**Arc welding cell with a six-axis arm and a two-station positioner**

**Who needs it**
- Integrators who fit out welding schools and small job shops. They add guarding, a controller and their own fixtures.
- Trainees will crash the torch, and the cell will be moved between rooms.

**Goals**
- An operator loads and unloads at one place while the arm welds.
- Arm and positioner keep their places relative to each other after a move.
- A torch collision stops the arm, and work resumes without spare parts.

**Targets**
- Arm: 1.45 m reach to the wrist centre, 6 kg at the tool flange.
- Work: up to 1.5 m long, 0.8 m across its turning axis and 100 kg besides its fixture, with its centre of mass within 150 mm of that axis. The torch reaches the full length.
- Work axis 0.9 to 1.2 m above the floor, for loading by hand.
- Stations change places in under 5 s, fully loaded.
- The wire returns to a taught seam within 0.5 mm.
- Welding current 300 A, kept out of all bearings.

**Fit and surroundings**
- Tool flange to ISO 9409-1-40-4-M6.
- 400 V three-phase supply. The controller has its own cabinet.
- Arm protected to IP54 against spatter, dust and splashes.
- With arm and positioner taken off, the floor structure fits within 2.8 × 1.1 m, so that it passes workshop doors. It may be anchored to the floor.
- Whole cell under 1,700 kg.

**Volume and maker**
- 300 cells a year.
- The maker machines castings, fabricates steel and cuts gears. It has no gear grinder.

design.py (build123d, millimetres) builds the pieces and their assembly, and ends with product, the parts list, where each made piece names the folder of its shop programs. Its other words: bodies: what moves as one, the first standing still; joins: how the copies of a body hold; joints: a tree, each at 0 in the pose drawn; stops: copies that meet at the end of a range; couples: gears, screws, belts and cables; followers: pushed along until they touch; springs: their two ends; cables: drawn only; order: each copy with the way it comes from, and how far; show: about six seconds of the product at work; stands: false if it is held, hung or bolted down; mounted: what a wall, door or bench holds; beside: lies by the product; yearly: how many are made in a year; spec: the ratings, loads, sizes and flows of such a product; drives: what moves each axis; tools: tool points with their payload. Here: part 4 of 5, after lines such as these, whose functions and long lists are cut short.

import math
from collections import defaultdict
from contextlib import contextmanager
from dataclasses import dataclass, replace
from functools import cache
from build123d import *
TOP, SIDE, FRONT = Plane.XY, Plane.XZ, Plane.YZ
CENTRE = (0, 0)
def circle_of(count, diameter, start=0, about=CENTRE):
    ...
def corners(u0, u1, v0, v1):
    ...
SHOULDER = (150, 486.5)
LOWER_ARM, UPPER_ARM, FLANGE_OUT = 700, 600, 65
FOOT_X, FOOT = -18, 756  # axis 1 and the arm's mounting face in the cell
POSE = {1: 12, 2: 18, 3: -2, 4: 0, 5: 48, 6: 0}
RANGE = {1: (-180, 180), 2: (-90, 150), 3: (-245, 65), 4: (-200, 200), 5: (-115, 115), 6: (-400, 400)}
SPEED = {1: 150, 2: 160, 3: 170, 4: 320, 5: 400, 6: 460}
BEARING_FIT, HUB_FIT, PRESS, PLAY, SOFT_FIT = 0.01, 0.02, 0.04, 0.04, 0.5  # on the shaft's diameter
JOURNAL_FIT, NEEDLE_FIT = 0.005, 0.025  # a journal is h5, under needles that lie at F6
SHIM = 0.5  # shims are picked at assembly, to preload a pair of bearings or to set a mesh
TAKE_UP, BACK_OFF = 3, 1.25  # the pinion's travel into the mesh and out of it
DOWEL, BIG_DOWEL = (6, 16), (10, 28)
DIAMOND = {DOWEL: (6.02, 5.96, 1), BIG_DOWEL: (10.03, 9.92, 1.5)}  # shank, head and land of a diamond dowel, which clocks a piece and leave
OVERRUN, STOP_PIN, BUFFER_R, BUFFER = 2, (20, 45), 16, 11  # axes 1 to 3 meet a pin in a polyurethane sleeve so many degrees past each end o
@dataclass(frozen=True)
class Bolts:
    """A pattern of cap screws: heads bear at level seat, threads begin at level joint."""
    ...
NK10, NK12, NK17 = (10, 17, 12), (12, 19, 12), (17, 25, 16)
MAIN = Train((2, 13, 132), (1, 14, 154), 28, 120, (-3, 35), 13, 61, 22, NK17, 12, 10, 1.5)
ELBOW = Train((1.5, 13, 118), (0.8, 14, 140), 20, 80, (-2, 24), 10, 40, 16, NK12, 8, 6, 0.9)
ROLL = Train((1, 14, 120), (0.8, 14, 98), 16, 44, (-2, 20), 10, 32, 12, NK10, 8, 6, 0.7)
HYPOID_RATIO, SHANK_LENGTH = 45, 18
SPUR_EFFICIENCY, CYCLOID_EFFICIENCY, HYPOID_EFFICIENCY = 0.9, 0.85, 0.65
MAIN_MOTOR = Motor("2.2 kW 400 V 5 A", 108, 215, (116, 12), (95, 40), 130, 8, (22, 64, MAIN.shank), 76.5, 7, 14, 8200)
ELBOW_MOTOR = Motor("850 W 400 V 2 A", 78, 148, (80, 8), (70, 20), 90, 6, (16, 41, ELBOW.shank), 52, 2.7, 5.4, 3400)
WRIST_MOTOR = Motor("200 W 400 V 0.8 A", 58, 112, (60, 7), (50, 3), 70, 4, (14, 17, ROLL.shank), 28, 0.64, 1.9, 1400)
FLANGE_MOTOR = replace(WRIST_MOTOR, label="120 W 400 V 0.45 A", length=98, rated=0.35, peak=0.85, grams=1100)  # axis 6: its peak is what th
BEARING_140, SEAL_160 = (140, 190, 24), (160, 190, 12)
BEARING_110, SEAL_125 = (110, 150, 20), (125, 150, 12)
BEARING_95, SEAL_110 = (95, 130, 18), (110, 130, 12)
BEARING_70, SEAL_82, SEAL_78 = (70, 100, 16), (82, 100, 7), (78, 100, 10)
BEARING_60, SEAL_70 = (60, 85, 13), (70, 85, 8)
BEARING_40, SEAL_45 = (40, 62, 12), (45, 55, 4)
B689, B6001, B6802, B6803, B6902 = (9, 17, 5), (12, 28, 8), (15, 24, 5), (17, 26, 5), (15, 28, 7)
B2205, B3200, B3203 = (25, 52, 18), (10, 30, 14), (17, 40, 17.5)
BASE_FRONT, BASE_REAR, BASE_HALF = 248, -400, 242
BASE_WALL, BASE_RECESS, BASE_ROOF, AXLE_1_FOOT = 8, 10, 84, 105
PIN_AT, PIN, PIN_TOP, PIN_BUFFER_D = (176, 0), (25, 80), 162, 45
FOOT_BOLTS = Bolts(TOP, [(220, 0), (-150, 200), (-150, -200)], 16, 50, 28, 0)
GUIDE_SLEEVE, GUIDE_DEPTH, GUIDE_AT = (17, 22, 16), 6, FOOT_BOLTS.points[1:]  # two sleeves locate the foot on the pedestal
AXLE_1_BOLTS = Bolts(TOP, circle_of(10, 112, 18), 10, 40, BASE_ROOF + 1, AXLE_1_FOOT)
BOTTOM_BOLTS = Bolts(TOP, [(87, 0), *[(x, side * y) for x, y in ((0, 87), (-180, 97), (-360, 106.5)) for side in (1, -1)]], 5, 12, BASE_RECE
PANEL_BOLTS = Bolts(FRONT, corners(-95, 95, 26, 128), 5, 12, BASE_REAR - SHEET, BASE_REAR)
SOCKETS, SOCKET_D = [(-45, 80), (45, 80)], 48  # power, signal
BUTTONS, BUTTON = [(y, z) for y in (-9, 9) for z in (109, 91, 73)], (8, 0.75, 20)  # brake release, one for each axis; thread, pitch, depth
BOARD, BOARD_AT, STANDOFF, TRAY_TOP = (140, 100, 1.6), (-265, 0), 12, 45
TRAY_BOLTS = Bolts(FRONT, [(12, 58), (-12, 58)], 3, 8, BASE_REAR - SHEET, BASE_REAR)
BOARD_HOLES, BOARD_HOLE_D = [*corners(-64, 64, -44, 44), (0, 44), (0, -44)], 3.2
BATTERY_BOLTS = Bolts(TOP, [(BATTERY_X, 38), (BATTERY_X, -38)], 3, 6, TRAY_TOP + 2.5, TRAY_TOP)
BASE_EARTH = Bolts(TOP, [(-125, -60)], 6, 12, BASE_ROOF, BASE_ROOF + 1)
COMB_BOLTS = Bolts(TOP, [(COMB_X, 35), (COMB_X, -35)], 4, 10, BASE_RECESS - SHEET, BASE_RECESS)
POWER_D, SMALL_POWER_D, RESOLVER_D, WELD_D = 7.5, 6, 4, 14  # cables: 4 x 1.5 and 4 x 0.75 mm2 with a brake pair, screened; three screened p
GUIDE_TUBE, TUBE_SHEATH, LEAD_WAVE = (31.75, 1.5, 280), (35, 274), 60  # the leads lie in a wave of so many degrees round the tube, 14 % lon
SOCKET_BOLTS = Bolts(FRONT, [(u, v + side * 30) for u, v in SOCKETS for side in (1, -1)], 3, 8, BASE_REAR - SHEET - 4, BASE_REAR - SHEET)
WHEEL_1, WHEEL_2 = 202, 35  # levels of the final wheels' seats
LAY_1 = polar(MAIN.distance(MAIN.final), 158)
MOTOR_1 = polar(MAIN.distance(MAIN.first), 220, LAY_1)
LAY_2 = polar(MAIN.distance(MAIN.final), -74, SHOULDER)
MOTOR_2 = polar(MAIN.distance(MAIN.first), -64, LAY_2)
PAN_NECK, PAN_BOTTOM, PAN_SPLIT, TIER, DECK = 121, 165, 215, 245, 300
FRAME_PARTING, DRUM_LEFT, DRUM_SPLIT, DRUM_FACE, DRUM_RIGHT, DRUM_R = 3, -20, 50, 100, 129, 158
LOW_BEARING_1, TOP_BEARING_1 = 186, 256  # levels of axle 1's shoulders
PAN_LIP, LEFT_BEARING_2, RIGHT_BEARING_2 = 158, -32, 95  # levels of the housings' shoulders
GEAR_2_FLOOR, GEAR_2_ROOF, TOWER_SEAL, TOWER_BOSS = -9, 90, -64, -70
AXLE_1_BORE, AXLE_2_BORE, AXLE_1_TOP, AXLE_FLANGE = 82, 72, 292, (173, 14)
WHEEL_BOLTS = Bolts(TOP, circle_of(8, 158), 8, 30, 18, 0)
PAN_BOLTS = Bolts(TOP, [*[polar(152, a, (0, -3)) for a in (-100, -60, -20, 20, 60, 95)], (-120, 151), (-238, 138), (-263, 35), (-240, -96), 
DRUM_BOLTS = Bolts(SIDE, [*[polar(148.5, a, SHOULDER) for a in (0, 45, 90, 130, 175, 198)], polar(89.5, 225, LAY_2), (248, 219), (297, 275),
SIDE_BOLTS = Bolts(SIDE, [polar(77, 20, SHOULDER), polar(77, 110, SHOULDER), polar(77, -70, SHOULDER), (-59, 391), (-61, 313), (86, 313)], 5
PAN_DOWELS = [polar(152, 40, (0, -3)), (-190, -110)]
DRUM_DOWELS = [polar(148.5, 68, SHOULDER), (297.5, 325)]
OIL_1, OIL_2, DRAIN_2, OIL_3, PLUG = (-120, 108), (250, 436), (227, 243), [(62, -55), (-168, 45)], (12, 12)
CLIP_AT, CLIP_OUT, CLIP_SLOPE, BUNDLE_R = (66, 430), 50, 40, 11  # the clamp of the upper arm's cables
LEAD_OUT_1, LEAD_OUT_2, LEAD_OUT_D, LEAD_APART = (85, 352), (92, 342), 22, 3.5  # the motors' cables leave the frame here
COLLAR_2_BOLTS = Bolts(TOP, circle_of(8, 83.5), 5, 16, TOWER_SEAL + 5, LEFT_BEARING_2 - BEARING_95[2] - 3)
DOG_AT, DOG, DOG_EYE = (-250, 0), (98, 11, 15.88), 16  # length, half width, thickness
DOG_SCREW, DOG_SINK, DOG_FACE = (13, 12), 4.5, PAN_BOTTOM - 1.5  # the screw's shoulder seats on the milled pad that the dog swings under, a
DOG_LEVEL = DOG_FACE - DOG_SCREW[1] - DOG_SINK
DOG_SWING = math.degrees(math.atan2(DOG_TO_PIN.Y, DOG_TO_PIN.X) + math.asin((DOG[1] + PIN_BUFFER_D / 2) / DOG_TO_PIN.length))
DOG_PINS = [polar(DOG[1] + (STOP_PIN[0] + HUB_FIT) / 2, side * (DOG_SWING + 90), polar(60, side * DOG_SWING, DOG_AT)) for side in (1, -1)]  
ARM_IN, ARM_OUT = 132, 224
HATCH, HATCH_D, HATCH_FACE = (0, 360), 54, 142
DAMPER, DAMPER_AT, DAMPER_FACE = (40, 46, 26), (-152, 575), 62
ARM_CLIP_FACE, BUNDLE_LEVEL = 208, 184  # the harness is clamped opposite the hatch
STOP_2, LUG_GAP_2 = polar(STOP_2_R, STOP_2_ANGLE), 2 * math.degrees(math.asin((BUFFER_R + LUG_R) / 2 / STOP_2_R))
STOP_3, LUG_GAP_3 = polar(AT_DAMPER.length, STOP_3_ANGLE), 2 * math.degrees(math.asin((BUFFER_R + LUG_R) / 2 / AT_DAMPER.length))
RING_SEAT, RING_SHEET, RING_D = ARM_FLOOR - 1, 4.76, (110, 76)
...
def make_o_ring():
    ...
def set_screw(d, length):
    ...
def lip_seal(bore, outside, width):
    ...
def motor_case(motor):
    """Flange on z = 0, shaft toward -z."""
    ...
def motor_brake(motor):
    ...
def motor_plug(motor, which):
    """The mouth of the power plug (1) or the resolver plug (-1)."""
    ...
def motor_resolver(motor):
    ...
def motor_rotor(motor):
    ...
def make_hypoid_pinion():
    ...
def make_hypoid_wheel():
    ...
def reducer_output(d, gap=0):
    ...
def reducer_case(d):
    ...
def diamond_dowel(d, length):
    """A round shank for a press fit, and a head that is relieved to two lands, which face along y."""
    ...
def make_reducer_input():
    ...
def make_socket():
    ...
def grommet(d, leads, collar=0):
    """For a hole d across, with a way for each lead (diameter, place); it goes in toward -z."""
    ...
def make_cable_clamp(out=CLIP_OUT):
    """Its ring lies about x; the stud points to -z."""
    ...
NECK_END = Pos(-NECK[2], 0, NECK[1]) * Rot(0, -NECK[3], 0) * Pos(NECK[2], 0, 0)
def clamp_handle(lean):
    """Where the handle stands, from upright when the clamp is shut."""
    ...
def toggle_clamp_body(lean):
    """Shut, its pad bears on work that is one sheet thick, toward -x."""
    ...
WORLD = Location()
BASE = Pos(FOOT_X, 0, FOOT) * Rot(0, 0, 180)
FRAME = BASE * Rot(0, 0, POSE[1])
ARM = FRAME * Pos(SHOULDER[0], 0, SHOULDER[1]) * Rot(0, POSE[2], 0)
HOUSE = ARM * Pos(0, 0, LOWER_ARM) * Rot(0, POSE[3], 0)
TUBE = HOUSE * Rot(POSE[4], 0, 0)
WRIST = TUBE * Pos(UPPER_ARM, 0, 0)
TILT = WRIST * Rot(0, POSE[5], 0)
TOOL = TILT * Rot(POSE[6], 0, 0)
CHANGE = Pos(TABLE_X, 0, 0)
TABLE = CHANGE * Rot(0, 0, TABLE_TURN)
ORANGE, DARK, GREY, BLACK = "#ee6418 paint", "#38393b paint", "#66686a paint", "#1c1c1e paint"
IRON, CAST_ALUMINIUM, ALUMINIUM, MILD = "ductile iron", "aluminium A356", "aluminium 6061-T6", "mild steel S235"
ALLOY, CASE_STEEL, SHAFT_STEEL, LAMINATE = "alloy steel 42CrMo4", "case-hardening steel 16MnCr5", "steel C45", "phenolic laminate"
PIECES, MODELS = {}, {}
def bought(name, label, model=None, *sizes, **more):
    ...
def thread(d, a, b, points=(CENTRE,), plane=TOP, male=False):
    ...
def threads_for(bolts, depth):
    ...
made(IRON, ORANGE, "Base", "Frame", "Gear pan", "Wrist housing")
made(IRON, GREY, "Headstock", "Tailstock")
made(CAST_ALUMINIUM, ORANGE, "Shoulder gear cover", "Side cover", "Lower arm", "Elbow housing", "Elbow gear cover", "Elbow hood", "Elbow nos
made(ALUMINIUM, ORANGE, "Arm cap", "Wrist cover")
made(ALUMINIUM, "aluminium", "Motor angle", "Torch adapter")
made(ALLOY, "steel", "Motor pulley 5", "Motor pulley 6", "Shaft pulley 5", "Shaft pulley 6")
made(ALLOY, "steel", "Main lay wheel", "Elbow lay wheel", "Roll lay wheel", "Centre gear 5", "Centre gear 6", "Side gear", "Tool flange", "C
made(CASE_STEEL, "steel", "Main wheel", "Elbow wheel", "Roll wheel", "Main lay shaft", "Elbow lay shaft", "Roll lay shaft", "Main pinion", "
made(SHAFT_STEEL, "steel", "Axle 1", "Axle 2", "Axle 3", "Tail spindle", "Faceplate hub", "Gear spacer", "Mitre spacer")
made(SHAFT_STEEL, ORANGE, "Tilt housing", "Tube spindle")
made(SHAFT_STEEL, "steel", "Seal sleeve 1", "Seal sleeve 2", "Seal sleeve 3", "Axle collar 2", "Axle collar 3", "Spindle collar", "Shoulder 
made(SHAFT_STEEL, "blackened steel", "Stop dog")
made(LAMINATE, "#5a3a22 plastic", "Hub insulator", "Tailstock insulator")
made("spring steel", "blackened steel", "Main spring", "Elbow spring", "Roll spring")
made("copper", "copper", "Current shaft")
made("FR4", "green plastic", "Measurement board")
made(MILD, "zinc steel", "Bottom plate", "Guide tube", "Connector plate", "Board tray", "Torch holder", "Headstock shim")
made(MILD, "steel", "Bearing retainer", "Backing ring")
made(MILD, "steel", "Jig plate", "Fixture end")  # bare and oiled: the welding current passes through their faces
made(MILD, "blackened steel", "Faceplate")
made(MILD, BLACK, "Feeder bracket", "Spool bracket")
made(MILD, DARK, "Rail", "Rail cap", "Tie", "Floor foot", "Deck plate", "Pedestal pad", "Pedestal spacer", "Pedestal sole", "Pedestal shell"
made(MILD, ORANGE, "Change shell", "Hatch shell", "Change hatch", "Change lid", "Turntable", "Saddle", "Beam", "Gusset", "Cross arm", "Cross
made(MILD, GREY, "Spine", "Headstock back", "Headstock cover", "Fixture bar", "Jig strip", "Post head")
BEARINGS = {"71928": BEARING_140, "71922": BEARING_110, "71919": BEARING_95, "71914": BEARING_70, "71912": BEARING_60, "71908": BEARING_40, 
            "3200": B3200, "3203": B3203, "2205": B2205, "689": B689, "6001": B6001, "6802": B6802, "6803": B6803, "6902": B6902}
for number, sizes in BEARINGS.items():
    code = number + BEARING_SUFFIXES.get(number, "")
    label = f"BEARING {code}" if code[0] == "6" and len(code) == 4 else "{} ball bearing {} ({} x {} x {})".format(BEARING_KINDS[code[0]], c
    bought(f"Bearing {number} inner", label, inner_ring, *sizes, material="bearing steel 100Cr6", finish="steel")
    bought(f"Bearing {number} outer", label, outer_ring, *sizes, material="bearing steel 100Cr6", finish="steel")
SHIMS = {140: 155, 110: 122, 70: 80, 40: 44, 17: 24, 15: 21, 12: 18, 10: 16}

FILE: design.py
for bore, outside in SHIMS.items():
    bought(f"Shim {bore}", f"shim ring {bore} x {outside} x {SHIM}", ring, bore + 0.1, outside, SHIM, material="spring steel", finish="steel")
for sizes in (SEAL_160, SEAL_125, SEAL_110, SEAL_82, SEAL_78, SEAL_70, SEAL_45, TILT_SEAL, FLANGE_SEAL):
    bought(f"Lip seal {sizes[0]}", "radial shaft seal {} x {} x {} NBR".format(*sizes), lip_seal, *sizes, material="rubber NBR", finish="black rubber")
for train in (MAIN, ELBOW, ROLL):
    bought(f"Needle bearing {train.needle[0]}", "needle roller bearing NK {0}/{2}".format(*train.needle), ring, train.needle[0] + NEEDLE_FIT, *train.needle[1:], material="bearing steel 100Cr6", finish="steel")
for train in (MAIN, ELBOW):
    bought(f"Thrust ball {train.ball}", f"BALL {train.ball}", Solid.make_sphere, train.ball / 2)
    bought(f"Preload screw M{train.ball}", f"ISO4026 M{train.ball}x8", set_screw, train.ball, 8)
for kind, motor, finish in (("Main", MAIN_MOTOR, ORANGE), ("Elbow", ELBOW_MOTOR, BLACK), ("Wrist", WRIST_MOTOR, BLACK), ("Flange", FLANGE_MOTOR, BLACK), ("Positioner", MAIN_MOTOR, BLACK)):
    for part, model, share in (("stator", motor_case, 0.55), ("rotor", motor_rotor, 0.25), ("brake", motor_brake, 0.14), ("resolver", motor_resolver, 0.06)):
        bought(f"{kind} motor {part}", f"AC servomotor {motor.label}, {motor.rated} N m, with 24 V holding brake and resolver", model, motor, finish="steel" if part == "rotor" else finish, grams=round(share * motor.grams))
REDUCER_RATIO = {CHANGE_D: 170, HEAD_D: 110}
for kind, d, rating in (("Change", CHANGE_D, 980), ("Head", HEAD_D, 490)):
    label = f"hollow cycloidal reducer {REDUCER_RATIO[d]}:1, {rating} N m, with main bearing and offset input"
    bought(f"{kind} reducer case", label, reducer_case, d, finish=GREY, grams=round(0.36 * d * d, -2), threads=thread(8, -REDUCER_LENGTH, 16 - REDUCER_LENGTH, circle_of(4, MAIN_MOTOR.circle, 45, (0, -INPUT_OFFSET))))
    bought(f"{kind} reducer output", label, reducer_output, d, finish="steel", grams=round(0.22 * d * d, -2), threads=threads_for(output_bolts(d, 1, 0), 24))
    bought(f"{kind} reducer input", label, make_reducer_input, finish="steel", grams=700)
for axis, hand in ((5, "right"), (6, "left")):
    label = f"hypoid reducer gear set {HYPOID_RATIO}:1, {hand} hand, hardened and lapped"
    bought(f"Hypoid pinion {axis}", label, make_hypoid_pinion, material=CASE_STEEL, finish="steel")
    bought(f"Hypoid wheel {axis}", label, make_hypoid_wheel, material=CASE_STEEL, finish="steel")
bought("Mitre gear", "mitre gear, module {}, {} teeth, hardened and lapped as a pair, bore ground to 12 S7".format(*MITRE), material=CASE_STEEL, finish="steel")
bought("Belt", "timing belt HTD 225-5M-9", material="rubber CR", finish="black rubber")
bought("End cap 28", "end cover seal 28 x 2 NBR", ring, 0, B6001[1], 2, material="rubber NBR", finish="black rubber")
bought("End cap 52", "bearing end cover 52 x 6", ring, 0, B2205[1] + 2 * PRESS, 6, material="PA6", finish="#66686a plastic")
bought("Spindle washer", "washer ISO 7093 M10", ring, 10.5, 30, 2.5, material=MILD, finish="zinc steel")
bought("O-ring", "O-ring {} x {} NBR".format(*O_RING), make_o_ring, material="rubber NBR", finish="black rubber")
bought("Nut M6", "ISO4032 M6", hex_nut, 6, 10, 5.2)
bought("Nut M10", "ISO4032 M10", hex_nut, 10, 16, 8.4)
bought("Motor nut", "serrated flange nut M4", material=MILD, finish="zinc steel", threads=thread(4, 0, 4.6))
bought("Earth lug", "ring terminal M6 for 4 mm2", material="copper", finish="zinc steel")
DOWEL_NAMES = {DOWEL: ("Dowel", "Diamond dowel"), BIG_DOWEL: ("Big dowel", "Big diamond dowel")}

for sizes, (name, diamond) in DOWEL_NAMES.items():
    bought(name, "ISO2338 {}x{}".format(*sizes), ring, 0, *sizes)
    bought(diamond, "hardened diamond dowel pin {} x {}, shank {} (s6), head {}, lands {} wide".format(*sizes, *DIAMOND[sizes]), diamond_dowel, *sizes, material="bearing steel 100Cr6", finish="steel")
for name, (d, length) in (("Stop pin", STOP_PIN), ("Zero pin", PIN)):
    bought(name, f"hardened dowel pin DIN 6325 {d} m6 x {length}, 60 HRC", hardened_pin, d + HUB_FIT, length, material="bearing steel 100Cr6", finish="steel")
for name, bore, outside, length in (("Short buffer", STOP_PIN[0], 2 * BUFFER_R, BUFFER), ("Buffer", STOP_PIN[0], 2 * BUFFER_R, 2 * BUFFER), ("Base buffer", PIN[0], PIN_BUFFER_D, 2 * BUFFER)):
    bought(name, f"polyurethane buffer sleeve {bore} x {outside} x {length}", ring, bore - SOFT_FIT, outside, length, material="TPU", finish="black rubber")
bought("Dog screw", f"shoulder screw DIN 923 M10 x {DOG_SCREW[1]}", material=SHAFT_STEEL, finish="blackened steel", threads=thread(10, DOG_SCREW[1], DOG_SCREW[1] + 13.5, male=True))
bought("Guide sleeve", "hardened dowel sleeve {} x {} x {}".format(*GUIDE_SLEEVE), ring, GUIDE_SLEEVE[0], GUIDE_SLEEVE[1] + HUB_FIT, GUIDE_SLEEVE[2], material=CASE_STEEL, finish="steel")
bought("Insulating bush", "flanged insulating bush for M12", flanged_bush, SCREW_BUSH[0], SCREW_BUSH[1] - 0.1, SCREW_BUSH[2], WASHER[1] + 2, BUSH_COLLAR, material=LAMINATE, finish="#5a3a22 plastic")
bought("Washer M12", "ISO7089 M12", ring, *WASHER)
for bore in (AXLE_2_BORE - 2, AXLE_3_BORE - 2):
    bought(f"Edge guard {bore}", f"open cable grommet {bore}", flanged_bush, bore - 4, bore + SOFT_FIT, 6, bore + 4, 3, material="TPU", finish="black plastic")
bought("Tube sheath", "low-friction sleeving 32 x 35", ring, GUIDE_TUBE[0] - 2 * PRESS, *TUBE_SHEATH, material="HDPE", finish="white plastic")
bought("Brake button", "sealed flush push button M8, momentary, 24 V 2 A", finish="black plastic", grams=6, threads=[{**thread(BUTTON[0], 0, -10, male=True)[0], "pitch": BUTTON[1]}])
bought("Button nut", "ISO4035 M{}x{}".format(*BUTTON), hex_nut, BUTTON[0], 13, 4)
bought("Oil plug", "ISO4026 M{}x{}".format(*PLUG), set_screw, *PLUG)
bought("Standoff", "hexagon spacer M3 x 12, male and female", material="brass C360", finish="brass", threads=thread(3, 0, -4, male=True) + thread(3, STANDOFF, STANDOFF - 7))
bought("Battery pack", "lithium battery pack 7.2 V with protection and plug", finish="blue plastic", grams=60)
bought("Power socket", "keyed circular connector, 32 poles, 600 V 25 A", make_socket, finish="zinc steel", grams=180)
bought("Signal socket", "keyed circular connector, 12 poles, 60 V 5 A", make_socket, finish="zinc steel", grams=150)
bought("Power plug", "keyed right-angle plug of the cabinet's cable, 32 poles, 600 V 25 A", make_angle_plug, finish="zinc steel", grams=260)
bought("Signal plug", "keyed right-angle plug of the cabinet's cable, 12 poles, 60 V 5 A", make_angle_plug, finish="zinc steel", grams=220)
DUCT_LEADS = [(d, (way * u, -way * v)) for way in (1, -1) for d, (u, v) in STATION_LEADS.items()]
for name, sizes in (("Grommet", (LEAD_OUT_D, [(POWER_D, (-LEAD_APART, 0)), (RESOLVER_D, (LEAD_APART, 0))])), ("Station grommet", (DUCT_D, STATION_LEADS.items(), 6)), ("Beam grommet", (DUCT_D, DUCT_LEADS, 6))):
    bought(name, f"slit strain relief grommet {sizes[0]} for {len(sizes[1])} cables", grommet, *sizes, material="rubber NBR", finish="black rubber")
bought("Tube plug", "end plug for 31.75 tube", grommet, GUIDE_TUBE[0] - 2 * GUIDE_TUBE[1], [], 3, material="TPE", finish="black plastic")
bought("Cable comb", "strain relief clamp for twelve cables", material="PA6", finish="black plastic", threads=threads_for(COMB_BOLTS, 10))
for name, out in (("Cable clamp", CLIP_OUT), ("Arm clamp", ARM_CLIP_FACE - BUNDLE_LEVEL)):
    bought(name, f"cable clamp 28 on an M6 stud, {out} high", make_cable_clamp, out, material="PA6", finish="black plastic", threads=thread(6, 0, -7, male=True))
bought("Hatch plug", "blanking plug 54", material="TPE", finish="#ee6418 plastic")
bought("Damper", "rubber buffer 40 x 46 x 26 with M8 stud", material="rubber NR", finish="black rubber", threads=thread(8, 0, -12, male=True))
bought("Collision sensor", "torch collision sensor 24 V, a safety clutch whose spring holds the tool flange in its detent up to 15 N m", finish=BLACK, grams=480)
bought("Sensor flange", PIECES["Collision sensor"]["bought"], finish="aluminium", grams=220, threads=threads_for(HOLDER_BOLTS, 8))
bought("Torch clamp", "robot MIG torch 350 A with 22 degree swan neck and mounting clamp", finish=BLACK, grams=250, threads=threads_for(TORCH_BOLTS, 12))
bought("Torch", PIECES["Torch clamp"]["bought"], finish="chrome", grams=850)
bought("Wire feeder", "four-roll wire feeder 42 V 100 W", finish="#1c1c1e plastic", grams=6500, threads=threads_for(FEEDER_BOLTS, 14))
bought("Spool case", "spool enclosure with a 15 kg spool of 1.2 mm wire", finish="#1c1c1e plastic", grams=17000, threads=threads_for(SPOOL_BOLTS, 18))
bought("Hose junction", "junction box for welding current, gas, water and wire", finish=BLACK, grams=1500, threads=threads_for(JUNCTION_BOLTS, 14) + threads_for(RELIEF_BOLTS, 12))
bought("Hose clamp", f"rubber-lined hose clamp {PACKAGE_D} on an M8 stud", material=MILD, finish="zinc steel", threads=thread(HOSE_STUD[0], 0, -HOSE_STUD[1], male=True))
bought("Junction clamp", "strain relief clamp for three cables", material="PA6", finish="black plastic")
bought("Terminal box", "steel enclosure IP65 with 400 V power inlet connector, cable glands, terminals, positioner resolver interface and stop button", finish="#2b2c2e paint", grams=11000)
bought("Current collector", "rotary welding current collector 500 A, brushes in an insulating housing", material="PBT-GF30", finish="#66686a plastic", grams=3000, threads=threads_for(COLLECTOR_BOLTS, 12))
bought("Rating plate", "self-adhesive aluminium rating plate {} x {} x {}".format(*RATING_PLATE), material=ALUMINIUM, finish="aluminium")
bought("Lifting eye", "weld-on lifting eye 72 x 40", material="structural steel S355", finish="#8a8c8e paint")
CLAMP_LEAN = {"Toggle clamp": 0, "Open toggle clamp": 60}
for clamp, lean in CLAMP_LEAN.items():
    bought(clamp, "vertical toggle clamp 2 kN", toggle_clamp_body, lean, material=MILD, finish="zinc steel")
bought("Clamp grip", PIECES["Toggle clamp"]["bought"], material="PVC", finish="#f58220 plastic")
bought("Star knob", "star knob clamping screw M10", finish="chrome", grams=220, threads=thread(10, 0, -20, male=True))
bought("Screw jack", "work support with star knob and M10 stud", finish="chrome", grams=350, threads=thread(10, 0, -16, male=True))
bought("Bar clamp", "steel bar clamp 200 x 50", material=MILD, finish="zinc steel")
bought("Magnet block", "permanent magnet for holding work, 600 N", block, centred(80, 60, 5), 0, 50, finish=BLACK, grams=1300)
bought("Work piece", "practice tee of two plates, tacked", material=MILD, finish="#6b4a42 paint", prop=True)
bought("Tool centre gauge", "optical tool centre gauge 24 V", finish="aluminium", grams=5000, threads=threads_for(POST_BOLTS, 14))
bought("Torch cleaner", "pneumatic nozzle reamer and sprayer", finish="#1d2430 paint", grams=3500, threads=threads_for(POST_BOLTS, 14))
bought("Wire cutter", "pneumatic wire cutter", finish="zinc steel", grams=2500, threads=threads_for(POST_BOLTS, 14))
bought("Pallet", "half pallet 800 x 580", material="pine", finish="pine")
bought("Welder case", "MIG power source 400 V 350 A", finish="#d8400f paint", grams=45000)
bought("Welder front", PIECES["Welder case"]["bought"], finish="#333436 plastic", grams=10000)
bought("Mains gland", PIECES["Welder case"]["bought"], lambda: hexagon(36, 0, 22) - rod(18, 0, 22), finish="black plastic", grams=40)
bought("Mains plug", "plug IEC 60309, 400 V 32 A, five poles", finish="#a01828 plastic", grams=300)
bought("Cooler", "torch water cooler 230 V 300 W", finish=BLACK, grams=18000)


# ======== Assembly, in the order in which it is put together
# Screws on the arm and the positioner go in with thread locker; liquid sealant closes the arm's case joints, covers and motor flanges.
# Axes 1 to 3 run in oil. Axis 4 and the wrist are packed with grease, and their small bearings are the sealed kind.
PLACES, BODIES = defaultdict(list), defaultdict(list, cell=[])
JOINS, JOINTS, COUPLES, DRIVES, SPRINGS, STOPS, FOLLOWERS, BENCHES, PLUGS = [], [], [], [], [], [], [], [[]], {}
FLIP, UP, DOWN = Rot(180, 0, 0), (0, 0, 1), (0, 0, -1)


def on(link, plane=TOP, level=0, at=CENTRE, way=1):
    """A place on a link; its z runs with the plane's levels, or against them."""
    return link * plane.location * Pos(*at, level) * (FLIP if way < 0 else WORLD)


def point(place, *local):
    return [round(v, 4) for v in (place * Pos(*local)).position]


def heading(place, local=UP):
    return [round(v, 8) for v in (place * Pos(*local)).position - place.position]


def copy(name, body, place):
    PLACES[name].append(place)
    BODIES[body].append(f"{name}-{len(PLACES[name])}")
    return BODIES[body][-1]


def step(names, place, way=UP, travel=300):
    BENCHES[-1].append({"put": names, "from": heading(place, way), "travel": travel})


def put(name, body, place, way=UP, travel=300, **joins):
    """One copy, which comes from way in its own coordinates; joins are kind=copy or kind=[copies]."""
    new = copy(name, body, place)
    step([new], place, way, travel)
    JOINS.extend([new, other, kind] for kind, others in joins.items() for other in ([others] if isinstance(others, str) else others))
    return new


@contextmanager
def aside(name, place, way=UP, travel=400):
    """What is put inside this block is built on a bench of its own, and then comes in from way."""
    BENCHES.append([])
    yield
    steps = BENCHES.pop()
    BENCHES[-1].append({"group": name, "steps": [{"put": steps[0]["put"]} if "put" in steps[0] else steps[0], *steps[1:]]})
    step(["@" + name], place, way, travel)


def screw(bolts, body, link, reach=5, sideways=0):
    """sideways: the screws of a bolt circle are first brought in from so far outside it."""
    name = bought(f"Screw M{bolts.d}x{bolts.length}", f"ISO4762 M{bolts.d}x{bolts.length}", cap_screw, bolts.d, bolts.length)
    places = [on(link, bolts.plane, bolts.seat, p, -bolts.way) for p in bolts.points]
    names, travel = [copy(name, body, p) for p in places], bolts.length + reach
    if not sideways:
        return step(names, places[0], travel=travel)
    for new, place, p in zip(names, places, bolts.points):
        BENCHES[-1].append({"put": [new], "path": [heading(place, (0, 0, travel)), heading(on(link, bolts.plane), Vector(p).normalized() * sideways)]})


def dowels(points, body, place, host, size=DOWEL, way=UP):
    """A round dowel, and a diamond one with its lands across the line between the two."""
    line = place(points[1]).position - place(points[0]).position
    for name, p in zip(DOWEL_NAMES[size], points):
        mouth = Plane(place(p).position, x_dir=line, z_dir=place(p).z_axis.direction)
        put(name, body, mouth.offset(-size[1] / 2).location, way, size[1] + 8, press=host)


def insulated_screws(bolts, body, link):
    for name, under in (("Insulating bush", INSULATED), ("Washer M12", WASHER[2])):
        places = [on(link, bolts.plane, bolts.seat + bolts.way * under, p, -bolts.way) for p in bolts.points]
        step([copy(name, body, p) for p in places], places[0], travel=30)
    screw(bolts, body, link)


def stop_pin(body, face, out, host, buffer=None):
    """A pin that stands out of a face by so much; gives its buffer, or else the pin."""
    pin = put("Stop pin", body, face * Pos(0, 0, out - STOP_PIN[1]), travel=60, press=host)
    return put(buffer, body, face, travel=40, press=pin) if buffer else pin


def end_stops(number, buffer, *met):
    STOPS.extend(dict(joint=f"axis {number}", at=end + way * OVERRUN - POSE[number], between=[buffer, other]) for end, way, other in zip(RANGE[number], (-1, 1), met))


def bearing(number, place, housing, inner_body, outer_body):
    """A bearing pressed into its housing, from the place's z; gives its inner ring."""
    outer, inner = copy(f"Bearing {number} outer", outer_body, place), copy(f"Bearing {number} inner", inner_body, place)
    step([outer, inner], place)
    JOINS.append([outer, housing, "press"])
    return inner


def nuts(name, bolts, level, body, link):
    places = [on(link, bolts.plane, level, p, bolts.way) for p in bolts.points]
    step([copy(name, body, p) for p in places], places[0], travel=2 * bolts.d)


def earth(bolts, link):
    put("Earth lug", "cell", on(link, TOP, bolts.joint, bolts.points[0], -bolts.way), travel=20)
    screw(bolts, "cell", link)


def oil_plug(body, place, housing):
    put("Oil plug", body, place, travel=20, glue=housing)  # thread sealant, which lets go for an oil change


def sealed_bearing(number, seal, shoulder, housing, inner_body, outer_body, gap):
    """Seal and bearing of an axle, from the gear room; the z of shoulder points into that room."""
    seat = shoulder * Pos(0, 0, -BEARINGS[number][2])
    put(f"Lip seal {seal[0]}", outer_body, seat * Pos(0, 0, -gap - seal[2]), press=housing)
    return bearing(number, seat, housing, inner_body, outer_body)


def outer_seal(seal, mouth, housing, body):
    put(f"Lip seal {seal[0]}", body, mouth * FLIP, DOWN, press=housing)


def output_bearing(number, axis, seal, shoulder, depth, housing, axle, inner_body, outer_body):
    """From outside, where the z of shoulder points: bearing, preload shim and sleeve, and last the seal, over the sleeve's cone."""
    bore, _, width = BEARINGS[number]
    press((axle, bearing(number, shoulder, housing, inner_body, outer_body)))
    put(f"Shim {bore}", inner_body, shoulder * Pos(0, 0, width))
    put(f"Seal sleeve {axis}", inner_body, shoulder * Pos(0, 0, width + SHIM), press=axle)
    outer_seal(seal, shoulder * Pos(0, 0, depth), housing, outer_body)


def put_collar(axis, bolts, bore, place):
    collar = put(f"Axle collar {axis}", "lower arm", place, DOWN)
    screw(bolts, "lower arm", place)
    put(f"Edge guard {bore - 2}", "lower arm", on(place, TOP, bolts.seat - bolts.d - 0.5, way=-1), press=collar)


def press(*pairs):
    JOINS.extend([a, b, "press"] for a, b in pairs)


def hinge(name, carrier, body, place, **more):
    JOINTS.append(dict(name=name, type="hinge", on=carrier, moves=body, at=point(place), axis=heading(place), **more))


def arm_axis(number, carrier, body, place):
    hinge(f"axis {number}", carrier, body, place, range=[end - POSE[number] for end in RANGE[number]])


def couple(follows, drive, ratio, follower, driver, **more):
    COUPLES.append(dict(follows=follows, drive=drive, ratio=ratio, between=[follower, driver], **more))


def servo(kind, motor, joint, carrier, place, pinion, pinion_place, ratio, efficiency, speed, limit=math.inf, **more):
    """A motor with its pinion or pulley pressed in; gives that copy. limit: what the gearing is rated for."""
    body = f"{joint} rotor"
    with aside(f"{joint} motor", place, travel=motor.reach + 15):
        stator, brake, resolver = (copy(f"{kind} motor {part}", carrier, place) for part in ("stator", "brake", "resolver"))
        rotor = copy(f"{kind} motor rotor", body, place)
        step([stator, rotor, brake, resolver], place)
        gear = copy(pinion, body, pinion_place)
        step([gear], place, DOWN, 40)
    press((gear, rotor))
    hinge(body, carrier, body, place)
    DRIVES.append(dict(joint=joint, by=[stator, rotor], rated=round(min(efficiency * ratio * motor.rated, limit)), peak=round(min(efficiency * ratio * motor.peak, 2.5 * limit)), speed=speed, brake=True, **more))
    PLUGS[joint] = [(carrier, place * Pos(*motor_plug(motor, which))) for which in (1, -1)]
    return gear


def meshed(turn, driver, follower, a, b):
    """The angle of the gear at b whose teeth fit those of the gear at a, which is turned by turn."""
    toward = math.degrees(math.atan2(b[1] - a[1], b[0] - a[0]))
    return toward + 180 + 180 / follower - (turn - toward) * driver / follower


class Gearing:
    """One axis's spur train in its housing. zero: the final wheel's seat; lay and motor: shaft centres seen from there.
    sense: 1 if the final wheel turns about zero's z, seen from its housing, as the axis does."""

    def __init__(self, kind, train, number, sense, carrier, wheel_body, zero, lay, motor):
        self.kind, self.train, self.number, self.sense, self.carrier, self.wheel_body = kind, train, number, sense, carrier, wheel_body
        self.zero = zero * Rot(0, 0, sense * POSE[number])
        self.joint, self.body = f"axis {number}", f"axis {number} lay shaft"
        self.lay, self.motor = zero * Pos(*lay), zero * Pos(*motor, train.mesh)
        self.lay_turn = meshed(sense * POSE[number], train.final[2], train.final[1], CENTRE, lay)
        self.motor_turn = meshed(self.lay_turn, train.first[2], train.first[1], lay, motor)

    def put_wheel(self, axle, bolts):
        self.wheel = put(f"{self.kind} wheel", self.wheel_body, self.zero, press=axle)
        screw(bolts, self.wheel_body, self.zero)

    def put_needle(self, housing, end):
        """The lay shaft's bearing at its pinion end (-1) or its wheel end (1)."""
        d, _, width = self.train.needle
        level = self.train.hub_end + BACK_OFF if end > 0 else self.train.ends[0]
        put(f"Needle bearing {d}", self.carrier, self.lay * Pos(0, 0, level), (0, 0, -end), press=housing)

    def put_lay_shaft(self):
        train, place = self.train, self.lay * Rot(0, 0, self.lay_turn)
        with aside(self.body, place):
            shaft = put(f"{self.kind} lay shaft", self.body, place)
            self.lay_wheel = put(f"{self.kind} lay wheel", self.body, place, press=shaft)
        hinge(self.body, self.carrier, self.body, place * Pos(0, 0, train.width))
        couple(self.body, self.joint, -self.sense * train.final[2] / train.final[1], shaft, self.wheel)
        low, high, top = spring_room(train)
        spring = put(f"{self.kind} spring", self.body, place * Pos(0, 0, low), travel=60)
        put(f"Thrust ball {train.ball}", self.body, place * Pos(0, 0, (high + top) / 2), travel=30)
        SPRINGS.append({"copy": spring, "from": [self.body, point(place, 0, 0, low)], "to": [self.body, point(place, 0, 0, high)]})

    def put_preload_screw(self, housing):  # the glue is thread locker, and the screw can be set again
        put(f"Preload screw M{self.train.ball}", self.carrier, self.lay * Pos(0, 0, spring_room(self.train)[2] + 8), travel=30, glue=housing)

    def put_motor(self, kind, motor, pinion, link, side, plugs, **more):
        """side: 1 if the motor stands on the train's z side; plugs: the angle toward which they point."""
        flip = FLIP if side < 0 else WORLD
        gear = servo(kind, motor, self.joint, self.carrier, self.motor * Rot(0, 0, plugs) * flip * Pos(0, 0, motor.reach), pinion, self.motor * Rot(0, 0, self.motor_turn) * flip, self.train.ratio, SPUR_EFFICIENCY, SPEED[self.number], **more)
        screw(MOTOR_BOLTS[self.number], self.carrier, link)
        couple(f"{self.joint} rotor", self.body, -side * self.train.first[2] / self.train.first[1], gear, self.lay_wheel)


CLIP = on(FRAME, SIDE, TOWER_BACK, CLIP_AT) * Rot(0, 0, CLIP_SLOPE) * FLIP


def from_shoulder(p):
    return p[0] - SHOULDER[0], p[1] - SHOULDER[1]


def build_gearbox(buffer):
    """Axes 1 and 2 in the turning frame."""
    one = Gearing("Main", MAIN, 1, -1, "frame", "cell", on(FRAME, TOP, WHEEL_1), LAY_1, MOTOR_1)
    two = Gearing("Main", MAIN, 2, -1, "frame", "lower arm", on(FRAME, SIDE, WHEEL_2, SHOULDER), from_shoulder(LAY_2), from_shoulder(MOTOR_2))
    pan = put("Gear pan", "frame", FRAME)
    low = bearing("71928", on(FRAME, TOP, LOW_BEARING_1 - BEARING_140[2]), pan, "cell", "frame")
    one.put_needle(pan, -1)
    dowels(PAN_DOWELS, "frame", lambda p: on(FRAME, TOP, PAN_SPLIT, p), pan)
    oil_plug("frame", on(FRAME, TOP, PAN_BOTTOM, OIL_1, -1), pan)
    axle = put("Axle 1", "cell", one.zero, press=low)
    output_bearing("71928", 1, SEAL_160, on(FRAME, TOP, PAN_LIP, way=-1), PAN_LIP - PAN_NECK, pan, axle, "cell", "frame")
    pins, pivot = [stop_pin("frame", on(FRAME, TOP, DOG_FACE, p, -1), DOG_FACE - DOG_LEVEL, pan) for p in DOG_PINS], on(FRAME, TOP, DOG_LEVEL, DOG_AT)
    dog = put("Stop dog", "stop dog", pivot, DOWN, 60)
    put("Dog screw", "frame", pivot * Pos(0, 0, DOG_SINK), DOWN, 60)
    hinge("stop dog", "frame", "stop dog", pivot, range=[-DOG_SWING, DOG_SWING])
    STOPS.extend(dict(joint="stop dog", at=side * DOG_SWING, between=[dog, pin]) for side, pin in zip((1, -1), pins))
    FOLLOWERS.append(dict(joint="stop dog", between=[dog, buffer], pushed=True))
    one.put_wheel(axle, WHEEL_BOLTS)
    one.put_lay_shaft()
    with aside("frame casting", FRAME):
        frame = put("Frame", "frame", FRAME)
        press((axle, sealed_bearing("61922", SEAL_110, on(FRAME, TOP, TOP_BEARING_1, way=-1), frame, "cell", "frame", gap=SHIM)))  # steadies the axle's top
        left = bearing("71919", on(FRAME, SIDE, LEFT_BEARING_2, SHOULDER, -1), frame, "lower arm", "frame")
        one.put_needle(frame, 1)
        two.put_needle(frame, -1)
        dowels(DRUM_DOWELS, "frame", lambda p: on(FRAME, SIDE, DRUM_SPLIT, p), frame)
    screw(PAN_BOLTS, "frame", FRAME)
    axle = put("Axle 2", "lower arm", two.zero, press=left)
    put_collar(2, COLLAR_2_BOLTS, AXLE_2_BORE, on(ARM, SIDE))
    outer_seal(SEAL_110, on(FRAME, SIDE, TOWER_SEAL, SHOULDER, -1), frame, "frame")
    two.put_wheel(axle, WHEEL_BOLTS)
    two.put_lay_shaft()
    with aside("shoulder gear cover", on(FRAME, SIDE)):
        cover = put("Shoulder gear cover", "frame", FRAME)
        two.put_needle(cover, 1)
    screw(DRUM_BOLTS, "frame", FRAME)
    output_bearing("71922", 2, SEAL_125, on(FRAME, SIDE, RIGHT_BEARING_2, SHOULDER), DRUM_RIGHT - RIGHT_BEARING_2, cover, axle, "lower arm", "frame")
    for gearing, side, housing in ((one, 1, frame), (two, -1, cover)):
        gearing.put_preload_screw(housing)
        gearing.put_motor("Main", MAIN_MOTOR, "Main pinion", FRAME, side, 90)
    oil_plug("frame", on(FRAME, TOP, DECK - 2, OIL_1), frame)
    oil_plug("frame", on(FRAME, SIDE, DRUM_LEFT, OIL_2, -1), frame)
    oil_plug("frame", on(FRAME, SIDE, DRUM_FACE, DRAIN_2), cover)
    dowels(ARM_DOWELS, "lower arm", lambda p: on(ARM, SIDE, ARM_BOLTS.joint, p), axle)
    put("Cable clamp", "frame", CLIP, travel=100)
    put("Grommet", "frame", on(FRAME, FRONT, -74, LEAD_OUT_1, -1), travel=20, press=frame)
    put("Grommet", "frame", on(FRAME, FRONT, 100, LEAD_OUT_2), travel=20, press=frame)

def build_base():
    base = put("Base", "cell", BASE)
    pin = put("Zero pin", "cell", on(BASE, TOP, PIN_TOP - PIN[1], PIN_AT), press=base)
    buffer = put("Base buffer", "cell", on(BASE, TOP, PIN_TOP - 2 * BUFFER, PIN_AT), press=pin)
    with aside("gearbox", BASE):
        build_gearbox(buffer)
    screw(AXLE_1_BOLTS, "cell", BASE)
    earth(BASE_EARTH, BASE)
    with aside("bottom plate", BASE, DOWN):
        bottom = put("Bottom plate", "cell", BASE)
        tube = put("Guide tube", "cell", on(BASE, TOP, BASE_RECESS), weld=bottom)
        put("Tube sheath", "cell", on(BASE, TOP, BASE_RECESS + GUIDE_TUBE[2] - TUBE_SHEATH[1]), press=tube)
        put("Tube plug", "cell", on(BASE, TOP, BASE_RECESS + GUIDE_TUBE[2]), press=tube)
        put("Cable comb", "cell", BASE)
        screw(COMB_BOLTS, "cell", BASE)
    screw(BOTTOM_BOLTS, "cell", BASE)
    with aside("connector plate", BASE, (-1, 0, 0)):
        put("Connector plate", "cell", BASE)
        for at in BUTTONS:
            put("Brake button", "cell", on(BASE, FRONT, PANEL_BOLTS.seat, at, -1), travel=30)
            put("Button nut", "cell", on(BASE, FRONT, BASE_REAR, at), travel=30)
        for name, at in zip(("Power socket", "Signal socket"), SOCKETS):
            put(name, "cell", on(BASE, FRONT, PANEL_BOLTS.seat, at, -1))
        screw(SOCKET_BOLTS, "cell", BASE)
        put("Board tray", "cell", BASE, (1, 0, 0))
        screw(TRAY_BOLTS, "cell", BASE)
        board = on(BASE, TOP, TRAY_TOP + STANDOFF, BOARD_AT)
        step([copy("Standoff", "cell", board * Pos(*p, -STANDOFF)) for p in BOARD_HOLES], board)
        put("Measurement board", "cell", board)
        screw(Bolts(TOP, BOARD_HOLES, 3, 6, BOARD[2], 0), "cell", board)
        put("Battery pack", "cell", BASE)
        screw(BATTERY_BOLTS, "cell", BASE)
    screw(PANEL_BOLTS, "cell", BASE)
    for name, at in zip(("Power plug", "Signal plug"), SOCKETS):  # their cables drop behind the pedestal, inside the spool's circle
        put(name, "cell", on(BASE, FRONT, PANEL_BOLTS.seat, at, -1), travel=30, press=name.replace("plug", "socket-1"))


def build_wrist(centre_gears):
    along, axis = on(WRIST, FRONT), on(TILT, FRONT)
    left, right, tool = on(TILT, SIDE, way=-1), on(TILT, SIDE), on(TOOL, FRONT)
    fork = put("Wrist housing", "tube", WRIST)
    with aside("tilt housing", left):
        tilt = put("Tilt housing", "tilt", left)
        inner = bearing("6902", right * Pos(0, 0, MITRE_BACK), tilt, "cross shaft", "tilt")
        put(f"Shim {B6902[0]}", "cross shaft", right * Pos(0, 0, TILT_FLOOR[1]))  # sets the distance between the two hypoid wheels
        cross = put("Cross shaft", "cross shaft", right, press=inner)
        put(f"Shim {B6001[0]}", "cross shaft", right * Pos(0, 0, MITRE_BACK - SHIM), DOWN)
        driver = put("Mitre gear", "cross shaft", right, DOWN, press=cross)
        driven = copy("Mitre gear", "flange", tool * FLIP * Rot(0, 0, 180 / MITRE[1]))
        step([driven], left)
        put(f"Shim {B6001[0]}", "flange", tool * Pos(0, 0, -MITRE_BACK), DOWN)
        put("Mitre spacer", "flange", tool * Pos(0, 0, REAR_BEARING_6), DOWN)
        rear = bearing("6001", axis * Pos(0, 0, REAR_BEARING_6) * FLIP, tilt, "flange", "tilt")
        stub = put("Mitre shaft", "flange", tool, DOWN, press=[rear, driven])  # a mandrel in the front bore backs the gear
        put("End cap 28", "tilt", axis * Pos(0, 0, REAR_BEARING_6 - B6001[2] - 1.9) * FLIP, press=tilt)
        hubs = {5: put("Tilt trunnion", "tilt", left, press=tilt), 6: cross}
        front = bearing("6803", axis * Pos(0, 0, FRONT_BEARING_6), tilt, "flange", "tilt")
        put("Lip seal 20", "tilt", axis * Pos(0, 0, FRONT_BEARING_6 + B6803[2] + FLANGE_SEAL[2]) * FLIP, DOWN, press=tilt)
    for way in (-1, 1):
        put(f"Lip seal {DRUM_D}", "tube", on(WRIST, SIDE, way=way) * Pos(0, 0, SEAL_LEDGE), press=fork)
    put("Tool flange", "flange", tool, press=[stub, front])
    screw(Bolts(TOP, [CENTRE], 5, 45, TIE_SEAT, 0), "flange", tool)
    pinions, shafts = {}, [(number, f"side shaft {number}", along * Pos(*at) * Rot(0, 0, meshed(0, SPUR[1], SPUR[1], CENTRE, at))) for number, at in SIDE_SHAFT.items()]
    for number, body, place in shafts:
        put(f"Needle bearing {NK12[0]}", "tube", place * Pos(0, 0, PINION_NOSE - NK12[2]), DOWN, press=fork)
        with aside(body, place, DOWN):
            pinions[number] = put(f"Hypoid pinion {number}", body, place)
            put(f"Shim {B3200[0]}", body, place * Pos(0, 0, PINION_SEAT + B3200[2]), DOWN)  # sets the pinion's mounting distance
            press((pinions[number], bearing("3200", place * Pos(0, 0, PINION_SEAT + B3200[2]) * FLIP, fork, body, "tube")))
    put("Bearing retainer", "tube", on(WRIST, FRONT, RETAINER_BOLT.seat, RETAINER_BOLT.points[0]), DOWN)
    screw(RETAINER_BOLT, "tube", WRIST, 40)
    for number, body, place in shafts:
        put("Gear spacer", body, place * Pos(0, 0, SPUR_FLOOR), DOWN)
        seat, way = (Pos(0, 0, SPUR_FLOOR - SPUR_LENGTH), DOWN) if number == 5 else (Pos(0, 0, SPUR_FLOOR) * FLIP, UP)
        gear = put("Side gear", body, place * seat, way, press=pinions[number])
        hinge(body, "tube", body, place * Pos(0, 0, PINION_SEAT))
        couple(f"shaft {number}", body, -1, centre_gears[number], gear)
    for number, body, drive, side, way in ((5, "tilt", "axis 5", left, -1), (6, "cross shaft", "cross shaft", right, 1)):
        cheek = on(WRIST, SIDE, way=way)
        wheel = put(f"Hypoid wheel {number}", body, side, press=hubs[number])
        screw(TILT_BOLTS if number == 5 else CROWN_BOLTS, body, side)
        put(f"Shim {B3203[0]}", body, side * Pos(0, 0, TRUNNION - SHIM))  # sets the wheel's play, and leaves no end float
        with aside(f"wrist cover {number}", cheek):
            press((hubs[number], bearing("3203", cheek * Pos(0, 0, TRUNNION + B3203[2]) * FLIP, put("Wrist cover", "tube", cheek), body, "tube")))
        screw(CHEEK_BOLTS, "tube", cheek)
        couple(f"side shaft {number}", drive, HYPOID_RATIO, pinions[number], wheel, unit=True)
    arm_axis(5, "tube", "tilt", left)
    arm_axis(6, "tilt", "flange", tool)
    hinge("cross shaft", "tilt", "cross shaft", right)
    couple("cross shaft", "axis 6", 1, driver, driven)


def build_upper_arm():
    three = Gearing("Elbow", ELBOW, 3, 1, "elbow", "lower arm", on(HOUSE, SIDE, WHEEL_3), LAY_3, MOTOR_3)
    four = Gearing("Roll", ROLL, 4, -1, "elbow", "tube", on(HOUSE, FRONT, WHEEL_4, way=-1), *[(u, -v) for u, v in (LAY_4, MOTOR_4)])
    along = on(TUBE, FRONT)
    housing = put("Elbow housing", "elbow", HOUSE)
    left = bearing("71912", on(HOUSE, SIDE, LEFT_BEARING_3, way=-1), housing, "lower arm", "elbow")
    three.put_needle(housing, -1)
    dowels(GEAR_3_DOWELS, "elbow", lambda p: on(HOUSE, SIDE, ELBOW_SPLIT, p), housing)
    axle = put("Axle 3", "lower arm", three.zero, press=left)
    put_collar(3, COLLAR_3_BOLTS, AXLE_3_BORE, on(ARM, SIDE, 0, (0, LOWER_ARM)))
    outer_seal(SEAL_70, on(HOUSE, SIDE, ELBOW_SEAM, way=-1), housing, "elbow")
    three.put_wheel(axle, WHEEL_3_BOLTS)
    three.put_lay_shaft()
    with aside("elbow gear cover", on(HOUSE, SIDE)):
        cover = put("Elbow gear cover", "elbow", HOUSE)
        end_stops(3, stop_pin("elbow", on(HOUSE, SIDE, ELBOW_RIGHT, STOP_3), BUFFER, cover, "Short buffer"), "Lower arm-1", "Damper-1")
        three.put_needle(cover, 1)
    screw(GEAR_3_BOLTS, "elbow", HOUSE)
    output_bearing("71914", 3, SEAL_82, on(HOUSE, SIDE, RIGHT_BEARING_3), ELBOW_RIGHT - RIGHT_BEARING_3, cover, axle, "lower arm", "elbow")
    three.put_preload_screw(cover)
    for at in OIL_3:  # drain and filler, both outside the lower arm's hub
        oil_plug("elbow", on(HOUSE, SIDE, ELBOW_RIGHT, at), cover)
    dowels(ELBOW_DOWELS, "lower arm", lambda p: on(ARM * Pos(0, 0, LOWER_ARM), SIDE, ELBOW_BOLTS.joint, p), axle)
    rear = sealed_bearing("71908", SEAL_45, on(HOUSE, FRONT, BULKHEAD_FRONT), housing, "tube", "elbow", gap=2)
    put("Backing ring", "elbow", on(HOUSE, FRONT, BULKHEAD_FRONT))
    screw(BACKING_BOLTS, "elbow", HOUSE, 30)
    four.put_needle(housing, 1)
    dowels(NOSE_DOWELS, "elbow", lambda p: on(HOUSE, FRONT, NOSE_SPLIT, p), housing)
    with aside("nose", along):
        nose = put("Elbow nose", "elbow", HOUSE)
        front = bearing("71914", on(HOUSE, FRONT, FRONT_BEARING_4), nose, "tube", "elbow")
        outer_seal(SEAL_78, on(HOUSE, FRONT, NOSE_FRONT), nose, "elbow")
        four.put_needle(nose, -1)
        with aside("arm tube", along):
            tube = put("Arm tube", "tube", along)
            spindle = put("Tube spindle", "tube", along, DOWN, press=[front, rear])
            screw(TUBE_BOLTS, "tube", along)
        four.put_wheel(spindle, WHEEL_4_BOLTS)
        four.put_lay_shaft()
    screw(NOSE_BOLTS, "elbow", HOUSE)
    put(f"Shim {BEARING_40[0]}", "tube", along * Pos(0, 0, BULKHEAD_FRONT - BEARING_40[2] - SHIM), DOWN)
    put("Spindle collar", "tube", along, DOWN)
    screw(COLLAR_4_BOLTS, "tube", along)
    gears, pulleys, carrier, hubs = {}, {}, "tube", (spindle, tube)
    for number, name, size, rear_end, front_end in ((5, "Outer shaft", "6802", SPINDLE_REAR, TUBE_FRONT), (6, "Inner shaft", "689", BELT_LEVEL[5], CENTRE_GEAR[5])):
        body, width = f"shaft {number}", BEARINGS[size][2]
        shaft = put(name, body, along, travel=500, press=bearing(size, along * Pos(0, 0, rear_end + width) * FLIP, hubs[0], body, carrier))
        press((shaft, bearing(size, along * Pos(0, 0, front_end - width), hubs[1], body, carrier)))
        gears[number] = put(f"Centre gear {number}", body, along * Pos(0, 0, CENTRE_GEAR[number]), press=shaft)
        pulleys[number] = put(f"Shaft pulley {number}", body, along, DOWN, press=shaft)
        carrier, hubs = body, (pulleys[number], gears[number])
        hinge(f"shaft {number}", "tube", f"shaft {number}", along * Pos(0, 0, TUBE_FRONT))
    put("Motor angle", "elbow", HOUSE)
    screw(ANGLE_BOLTS, "elbow", HOUSE, 150)
    four.put_preload_screw(housing)
    arm_axis(4, "elbow", "tube", along * Pos(0, 0, WHEEL_4))
    four.put_motor("Wrist", WRIST_MOTOR, "Small pinion", HOUSE, 1, -90)
    for number, at in MOTOR_AT.items():
        place = on(HOUSE, FRONT, ANGLE_AT, at, -1) * Rot(0, 0, math.copysign(90, at[1]))
        kind, motor = ("Wrist", WRIST_MOTOR) if number == 5 else ("Flange", FLANGE_MOTOR)
        wheel = servo(kind, motor, f"axis {number}", "elbow", place, f"Motor pulley {number}", on(HOUSE, FRONT, 0, at), HYPOID_RATIO, HYPOID_EFFICIENCY, SPEED[number],
                      **{"with": f"axis {number - 1}"})  # motor 6 turns with axis 4 as well
        screw(MOTOR_BOLTS[number], "elbow", HOUSE)
        nuts("Motor nut", MOTOR_BOLTS[number], ANGLE_AT + ANGLE[2], "elbow", HOUSE)
        belt = copy("Belt", "elbow", on(HOUSE, FRONT, BELT_LEVEL[number] + 1) * Rot(0, 0, BELT_ANGLE[number]))
        BENCHES[-1].append({"put": [belt], "in_place": "wound"})  # endless: slipped over its pulleys while the motor is slack
        COUPLES.append(dict(follows=f"axis {number} rotor", drive=f"shaft {number}", between=[wheel, pulleys[number]], belt=belt))
    three.put_motor("Elbow", ELBOW_MOTOR, "Small pinion", HOUSE, -1, 0)
    put("Elbow hood", "elbow", HOUSE, (0, 1, 0))
    screw(HOOD_BOLTS, "elbow", HOUSE)
    dowels(WRIST_DOWELS, "tube", lambda p: along * Pos(*p, TUBE_FRONT), tube)
    put("O-ring", "tube", along * Pos(0, 0, TUBE_FRONT - GROOVE[1] / 2))
    with aside("wrist", along):
        build_wrist(gears)
    screw(WRIST_BOLTS, "tube", WRIST, sideways=200)


HOLDER = on(TOOL, FRONT, SENSOR_END) * Rot(0, 0, 90)
TORCH = HOLDER * Pos(HOLDER_BEND, 0, HOLDER_SHEET + HOLDER_RADIUS) * Rot(0, -TORCH_LEAN, 0) * Pos(HOLDER_REACH, 0, -HOLDER_SHEET - HOLDER_RADIUS)
WIRE_TIP = TORCH * NECK_END * Pos(0, 0, NECK[4] + NOZZLE[1] + STICK_OUT)


def bolt_hub(name, height, bolts, bore):
    """One end of the lower arm onto its axle."""
    washer = put(name, "lower arm", on(ARM, SIDE, RING_SEAT, (0, height)), travel=100)
    screw(bolts, "lower arm", ARM)
    put(f"Edge guard {bore - 2}", "lower arm", on(ARM, SIDE, bolts.seat, (0, height)), travel=100, press=washer)


def build_arm():
    arm_axis(1, "cell", "frame", on(BASE, TOP, WHEEL_1))
    arm_axis(2, "frame", "lower arm", on(FRAME, SIDE, WHEEL_2, SHOULDER, -1))
    arm_axis(3, "lower arm", "elbow", on(HOUSE, SIDE, WHEEL_3, way=-1))
    for at in GUIDE_AT:
        put("Guide sleeve", "cell", on(BASE, TOP, -GUIDE_DEPTH, at), travel=30, press="Pedestal top-1")
    with aside("base", BASE):
        build_base()
    screw(FOOT_BOLTS, "cell", BASE, 70)
    with aside("lower arm", ARM, (0, -1, 0), 100):
        arm = put("Lower arm", "lower arm", ARM)
        end_stops(2, stop_pin("lower arm", on(ARM, SIDE, ARM_IN, STOP_2, -1), 2 * BUFFER, arm, "Buffer"), *["Shoulder gear cover-1"] * 2)
        put("Arm clamp", "lower arm", on(ARM, SIDE, ARM_CLIP_FACE, HATCH, -1) * Rot(0, 0, 90), travel=100)
    bolt_hub("Shoulder ring", 0, ARM_BOLTS, AXLE_2_BORE)
    put("Damper", "lower arm", on(ARM, FRONT, DAMPER_FACE, DAMPER_AT), travel=30)
    with aside("upper arm", HOUSE, (0, 1, 0)):
        build_upper_arm()
    bolt_hub("Elbow ring", LOWER_ARM, ELBOW_BOLTS, AXLE_3_BORE)
    for z in (0, LOWER_ARM):
        put("Arm cap", "lower arm", on(ARM, SIDE, ARM_OUT, (0, z)), travel=50)
        screw(CAP_BOLTS, "lower arm", on(ARM, SIDE, ARM_OUT, (0, z)))
    put("Hatch plug", "lower arm", on(ARM, SIDE, HATCH_FACE, HATCH), DOWN, 50, press=arm)
    put("Side cover", "frame", FRAME, (0, 1, 0), 100)
    screw(SIDE_BOLTS, "frame", FRAME)


def build_welding_set():
    tool = on(TOOL, FRONT)
    put("Diamond dowel", "flange", tool * Pos(*TOOL_PIN, FLANGE_OUT - DOWEL[1] / 2) * Rot(0, 0, 90), travel=DOWEL[1] + 8, press="Tool flange-1")  # clocks the adapter on its spigot
    put("Torch adapter", "flange", tool, travel=50)
    screw(TOOL_BOLTS, "flange", tool)
    sensor = [copy("Collision sensor", "flange", tool * Pos(0, 0, SENSOR_BOLTS.joint)), copy("Sensor flange", "torch", HOLDER)]
    step(sensor, tool, travel=50)
    screw(SENSOR_BOLTS, "flange", tool, 60)
    JOINTS.append(dict(name="breakaway", type="ball", on="flange", moves="torch", at=point(HOLDER, 0, 0, SENSOR_PIVOT - SENSOR[1]), axis=heading(HOLDER), range=[-SENSOR_TILT, SENSOR_TILT], holds_by=sensor))
    with aside("torch holder", HOLDER, travel=50):
        holder = put("Torch holder", "torch", HOLDER)
        dowels(HOLDER_DOWELS, "torch", lambda p: on(HOLDER, at=p, way=-1), holder)
    screw(HOLDER_BOLTS, "torch", HOLDER)
    step([copy("Torch clamp", "torch", TORCH), copy("Torch", "torch", TORCH)], TORCH, (1, 0, 0), 100)
    screw(TORCH_BOLTS, "torch", TORCH)
    with aside("feeder", HOUSE, (0, 1, 0)):
        put("Feeder bracket", "elbow", HOUSE)
        put("Wire feeder", "elbow", HOUSE * FEED)
        screw(FEEDER_BOLTS, "elbow", HOUSE * FEED)
        for x in HOSE_CLAMPS:
            put("Hose clamp", "elbow", on(HOUSE * FEED, SIDE, -BRACKET_SIDE, (x, HOSE_CLAMP_Z), -1), travel=30)
    screw(FEEDER_ARM_BOLTS, "elbow", HOUSE)
    with aside("spool", FRAME, travel=60):
        put("Spool bracket", "frame", FRAME)
        put("Spool case", "frame", FRAME, (0, 1, 0))
        screw(SPOOL_BOLTS, "frame", FRAME)
        put("Hose junction", "frame", FRAME, DOWN)
        screw(JUNCTION_BOLTS, "frame", FRAME)
        put("Junction clamp", "frame", FRAME, (0, -1, 0))
        screw(RELIEF_BOLTS, "frame", FRAME)
    screw(SPOOL_ARM_BOLTS, "frame", FRAME)


def build_floor_frame():
    rails = []
    for side in (-1, 1):
        middle = (side * RAIL_Y, RAIL_TOP - RAIL[1] / 2)
        ties = [put("Tie", "cell", on(WORLD, SIDE, 0, (x, RAIL_TOP - TIE[1] / 2)), (0, 1, 0), weld=rails) for x in TIES_X] if rails else []
        rails.append(put("Rail", "cell", on(WORLD, FRONT, sum(RAIL_X) / 2, middle), (side, 0, 0), weld=ties))
        for end, way in zip(RAIL_X, (-1, 1)):
            put("Rail cap", "cell", on(WORLD, FRONT, end, middle, way), weld=rails[-1])
        for x in FEET_X:
            put("Floor foot", "cell", Pos(x, side * (RAIL_Y + 50)) * Rot(0, 0, 90 - 90 * side), (0, 1, 0), weld=rails[-1])
        put("Lifting eye", "cell", Pos(RAIL_X[0] + 38, side * RAIL_Y, RAIL_TOP), weld=rails[-1])
    put("Deck plate", "cell", Pos(0, 0, RAIL_TOP), weld=rails)
    pad = put("Pedestal pad", "cell", Pos(0, 0, RAIL_TOP), weld=rails)
    for p in corners(-335, 470, -222, 222):
        put("Lifting eye", "cell", Pos(*p, PAD_TOP), weld=pad)
    shells = [put("Hatch shell", "cell", CHANGE_MIDDLE, weld=rails)]
    shells.append(put("Change shell", "cell", CHANGE_MIDDLE * Rot(0, 0, 180), weld=rails + shells))
    put("Change lid", "cell", CHANGE_UNIT * Pos(0, 0, -FACED), weld=shells)


def build_pedestal():
    step([copy("Pedestal spacer", "cell", Pos(*p, PAD_TOP)) for p in SOLE_BOLTS.points], WORLD)
    with aside("pedestal", WORLD):
        welded = [put("Pedestal sole", "cell", Pos(0, 0, SOLE_Z))]
        for turn in (0, 180):
            welded.append(put("Pedestal shell", "cell", Pos(sum(COLUMN[:2]) / 2, 0, SOLE_Z + PLATE) * Rot(0, 0, turn), weld=welded))
        put("Pedestal top", "cell", Pos(0, 0, FOOT - FACED), weld=welded[1:])
    screw(SOLE_BOLTS, "cell", WORLD)
    earth(SOLE_EARTH, WORLD)
    put("Terminal box", "cell", WORLD, (0, -1, 0))
    screw(E_BOX_BOLTS, "cell", WORLD)


def gear_unit(kind, d, joint, carrier, body, host, place, turn, plugs, travel, speed, rating):
    """A reducer and its motor, screwed to the face at place; the output stands turned by turn."""
    motor = place * Pos(0, -INPUT_OFFSET, -REDUCER_LENGTH) * Rot(0, 0, plugs) * FLIP
    dowels(case_dowels(d), carrier, lambda p: place * Pos(*p), host, BIG_DOWEL)
    with aside(f"{joint} gear unit", place):
        output = copy(f"{kind} reducer output", body, place * Rot(0, 0, turn))
        step([copy(f"{kind} reducer case", carrier, place), output], place)
        gear = servo("Positioner", MAIN_MOTOR, joint, carrier, motor, f"{kind} reducer input", place * Pos(0, -INPUT_OFFSET), REDUCER_RATIO[d], CYCLOID_EFFICIENCY, speed, rating)
        screw(motor_bolts(MAIN_MOTOR, (0, -INPUT_OFFSET), -REDUCER_LENGTH, 1, TOP), carrier, place)
    screw(case_bolts(d), carrier, place)
    hinge(joint, carrier, body, place, range=travel)
    couple(f"{joint} rotor", joint, REDUCER_RATIO[d], gear, output, unit=True)


def station_end(table, x, y):
    """On a work axis, looking at the work, y up."""
    return table * Plane((x, -y, WORK_Z), x_dir=(-1, 0, 0), z_dir=(0, 1, 0)).location


CHANGE_UNIT = CHANGE * Pos(0, 0, CHANGE_FACE) * Rot(0, 0, 90)
CHANGE_MIDDLE = CHANGE * Pos(sum(CHANGE_BOX) / 2, 0, CHANGE_FOOT)
ENDS = {2: TABLE, 1: TABLE * Rot(0, 0, 180)}  # the cross arm that carries each station's headstock
HEADS = {number: station_end(end, WORK_X, HEAD_FACE) for number, end in ENDS.items()}
TAILS = {3 - number: station_end(end, -WORK_X, TAIL_Y) for number, end in ENDS.items()}
FIXTURE = TABLE * Pos(-WORK_X, 0, WORK_Z)
JIG_TOP = FIXTURE_BAR[1] / 2 + JIG[2]


def toggle_clamp(name, body, place):
    step([copy(name, body, place), copy("Clamp grip", body, place * clamp_handle(CLAMP_LEAN[name]))], place)
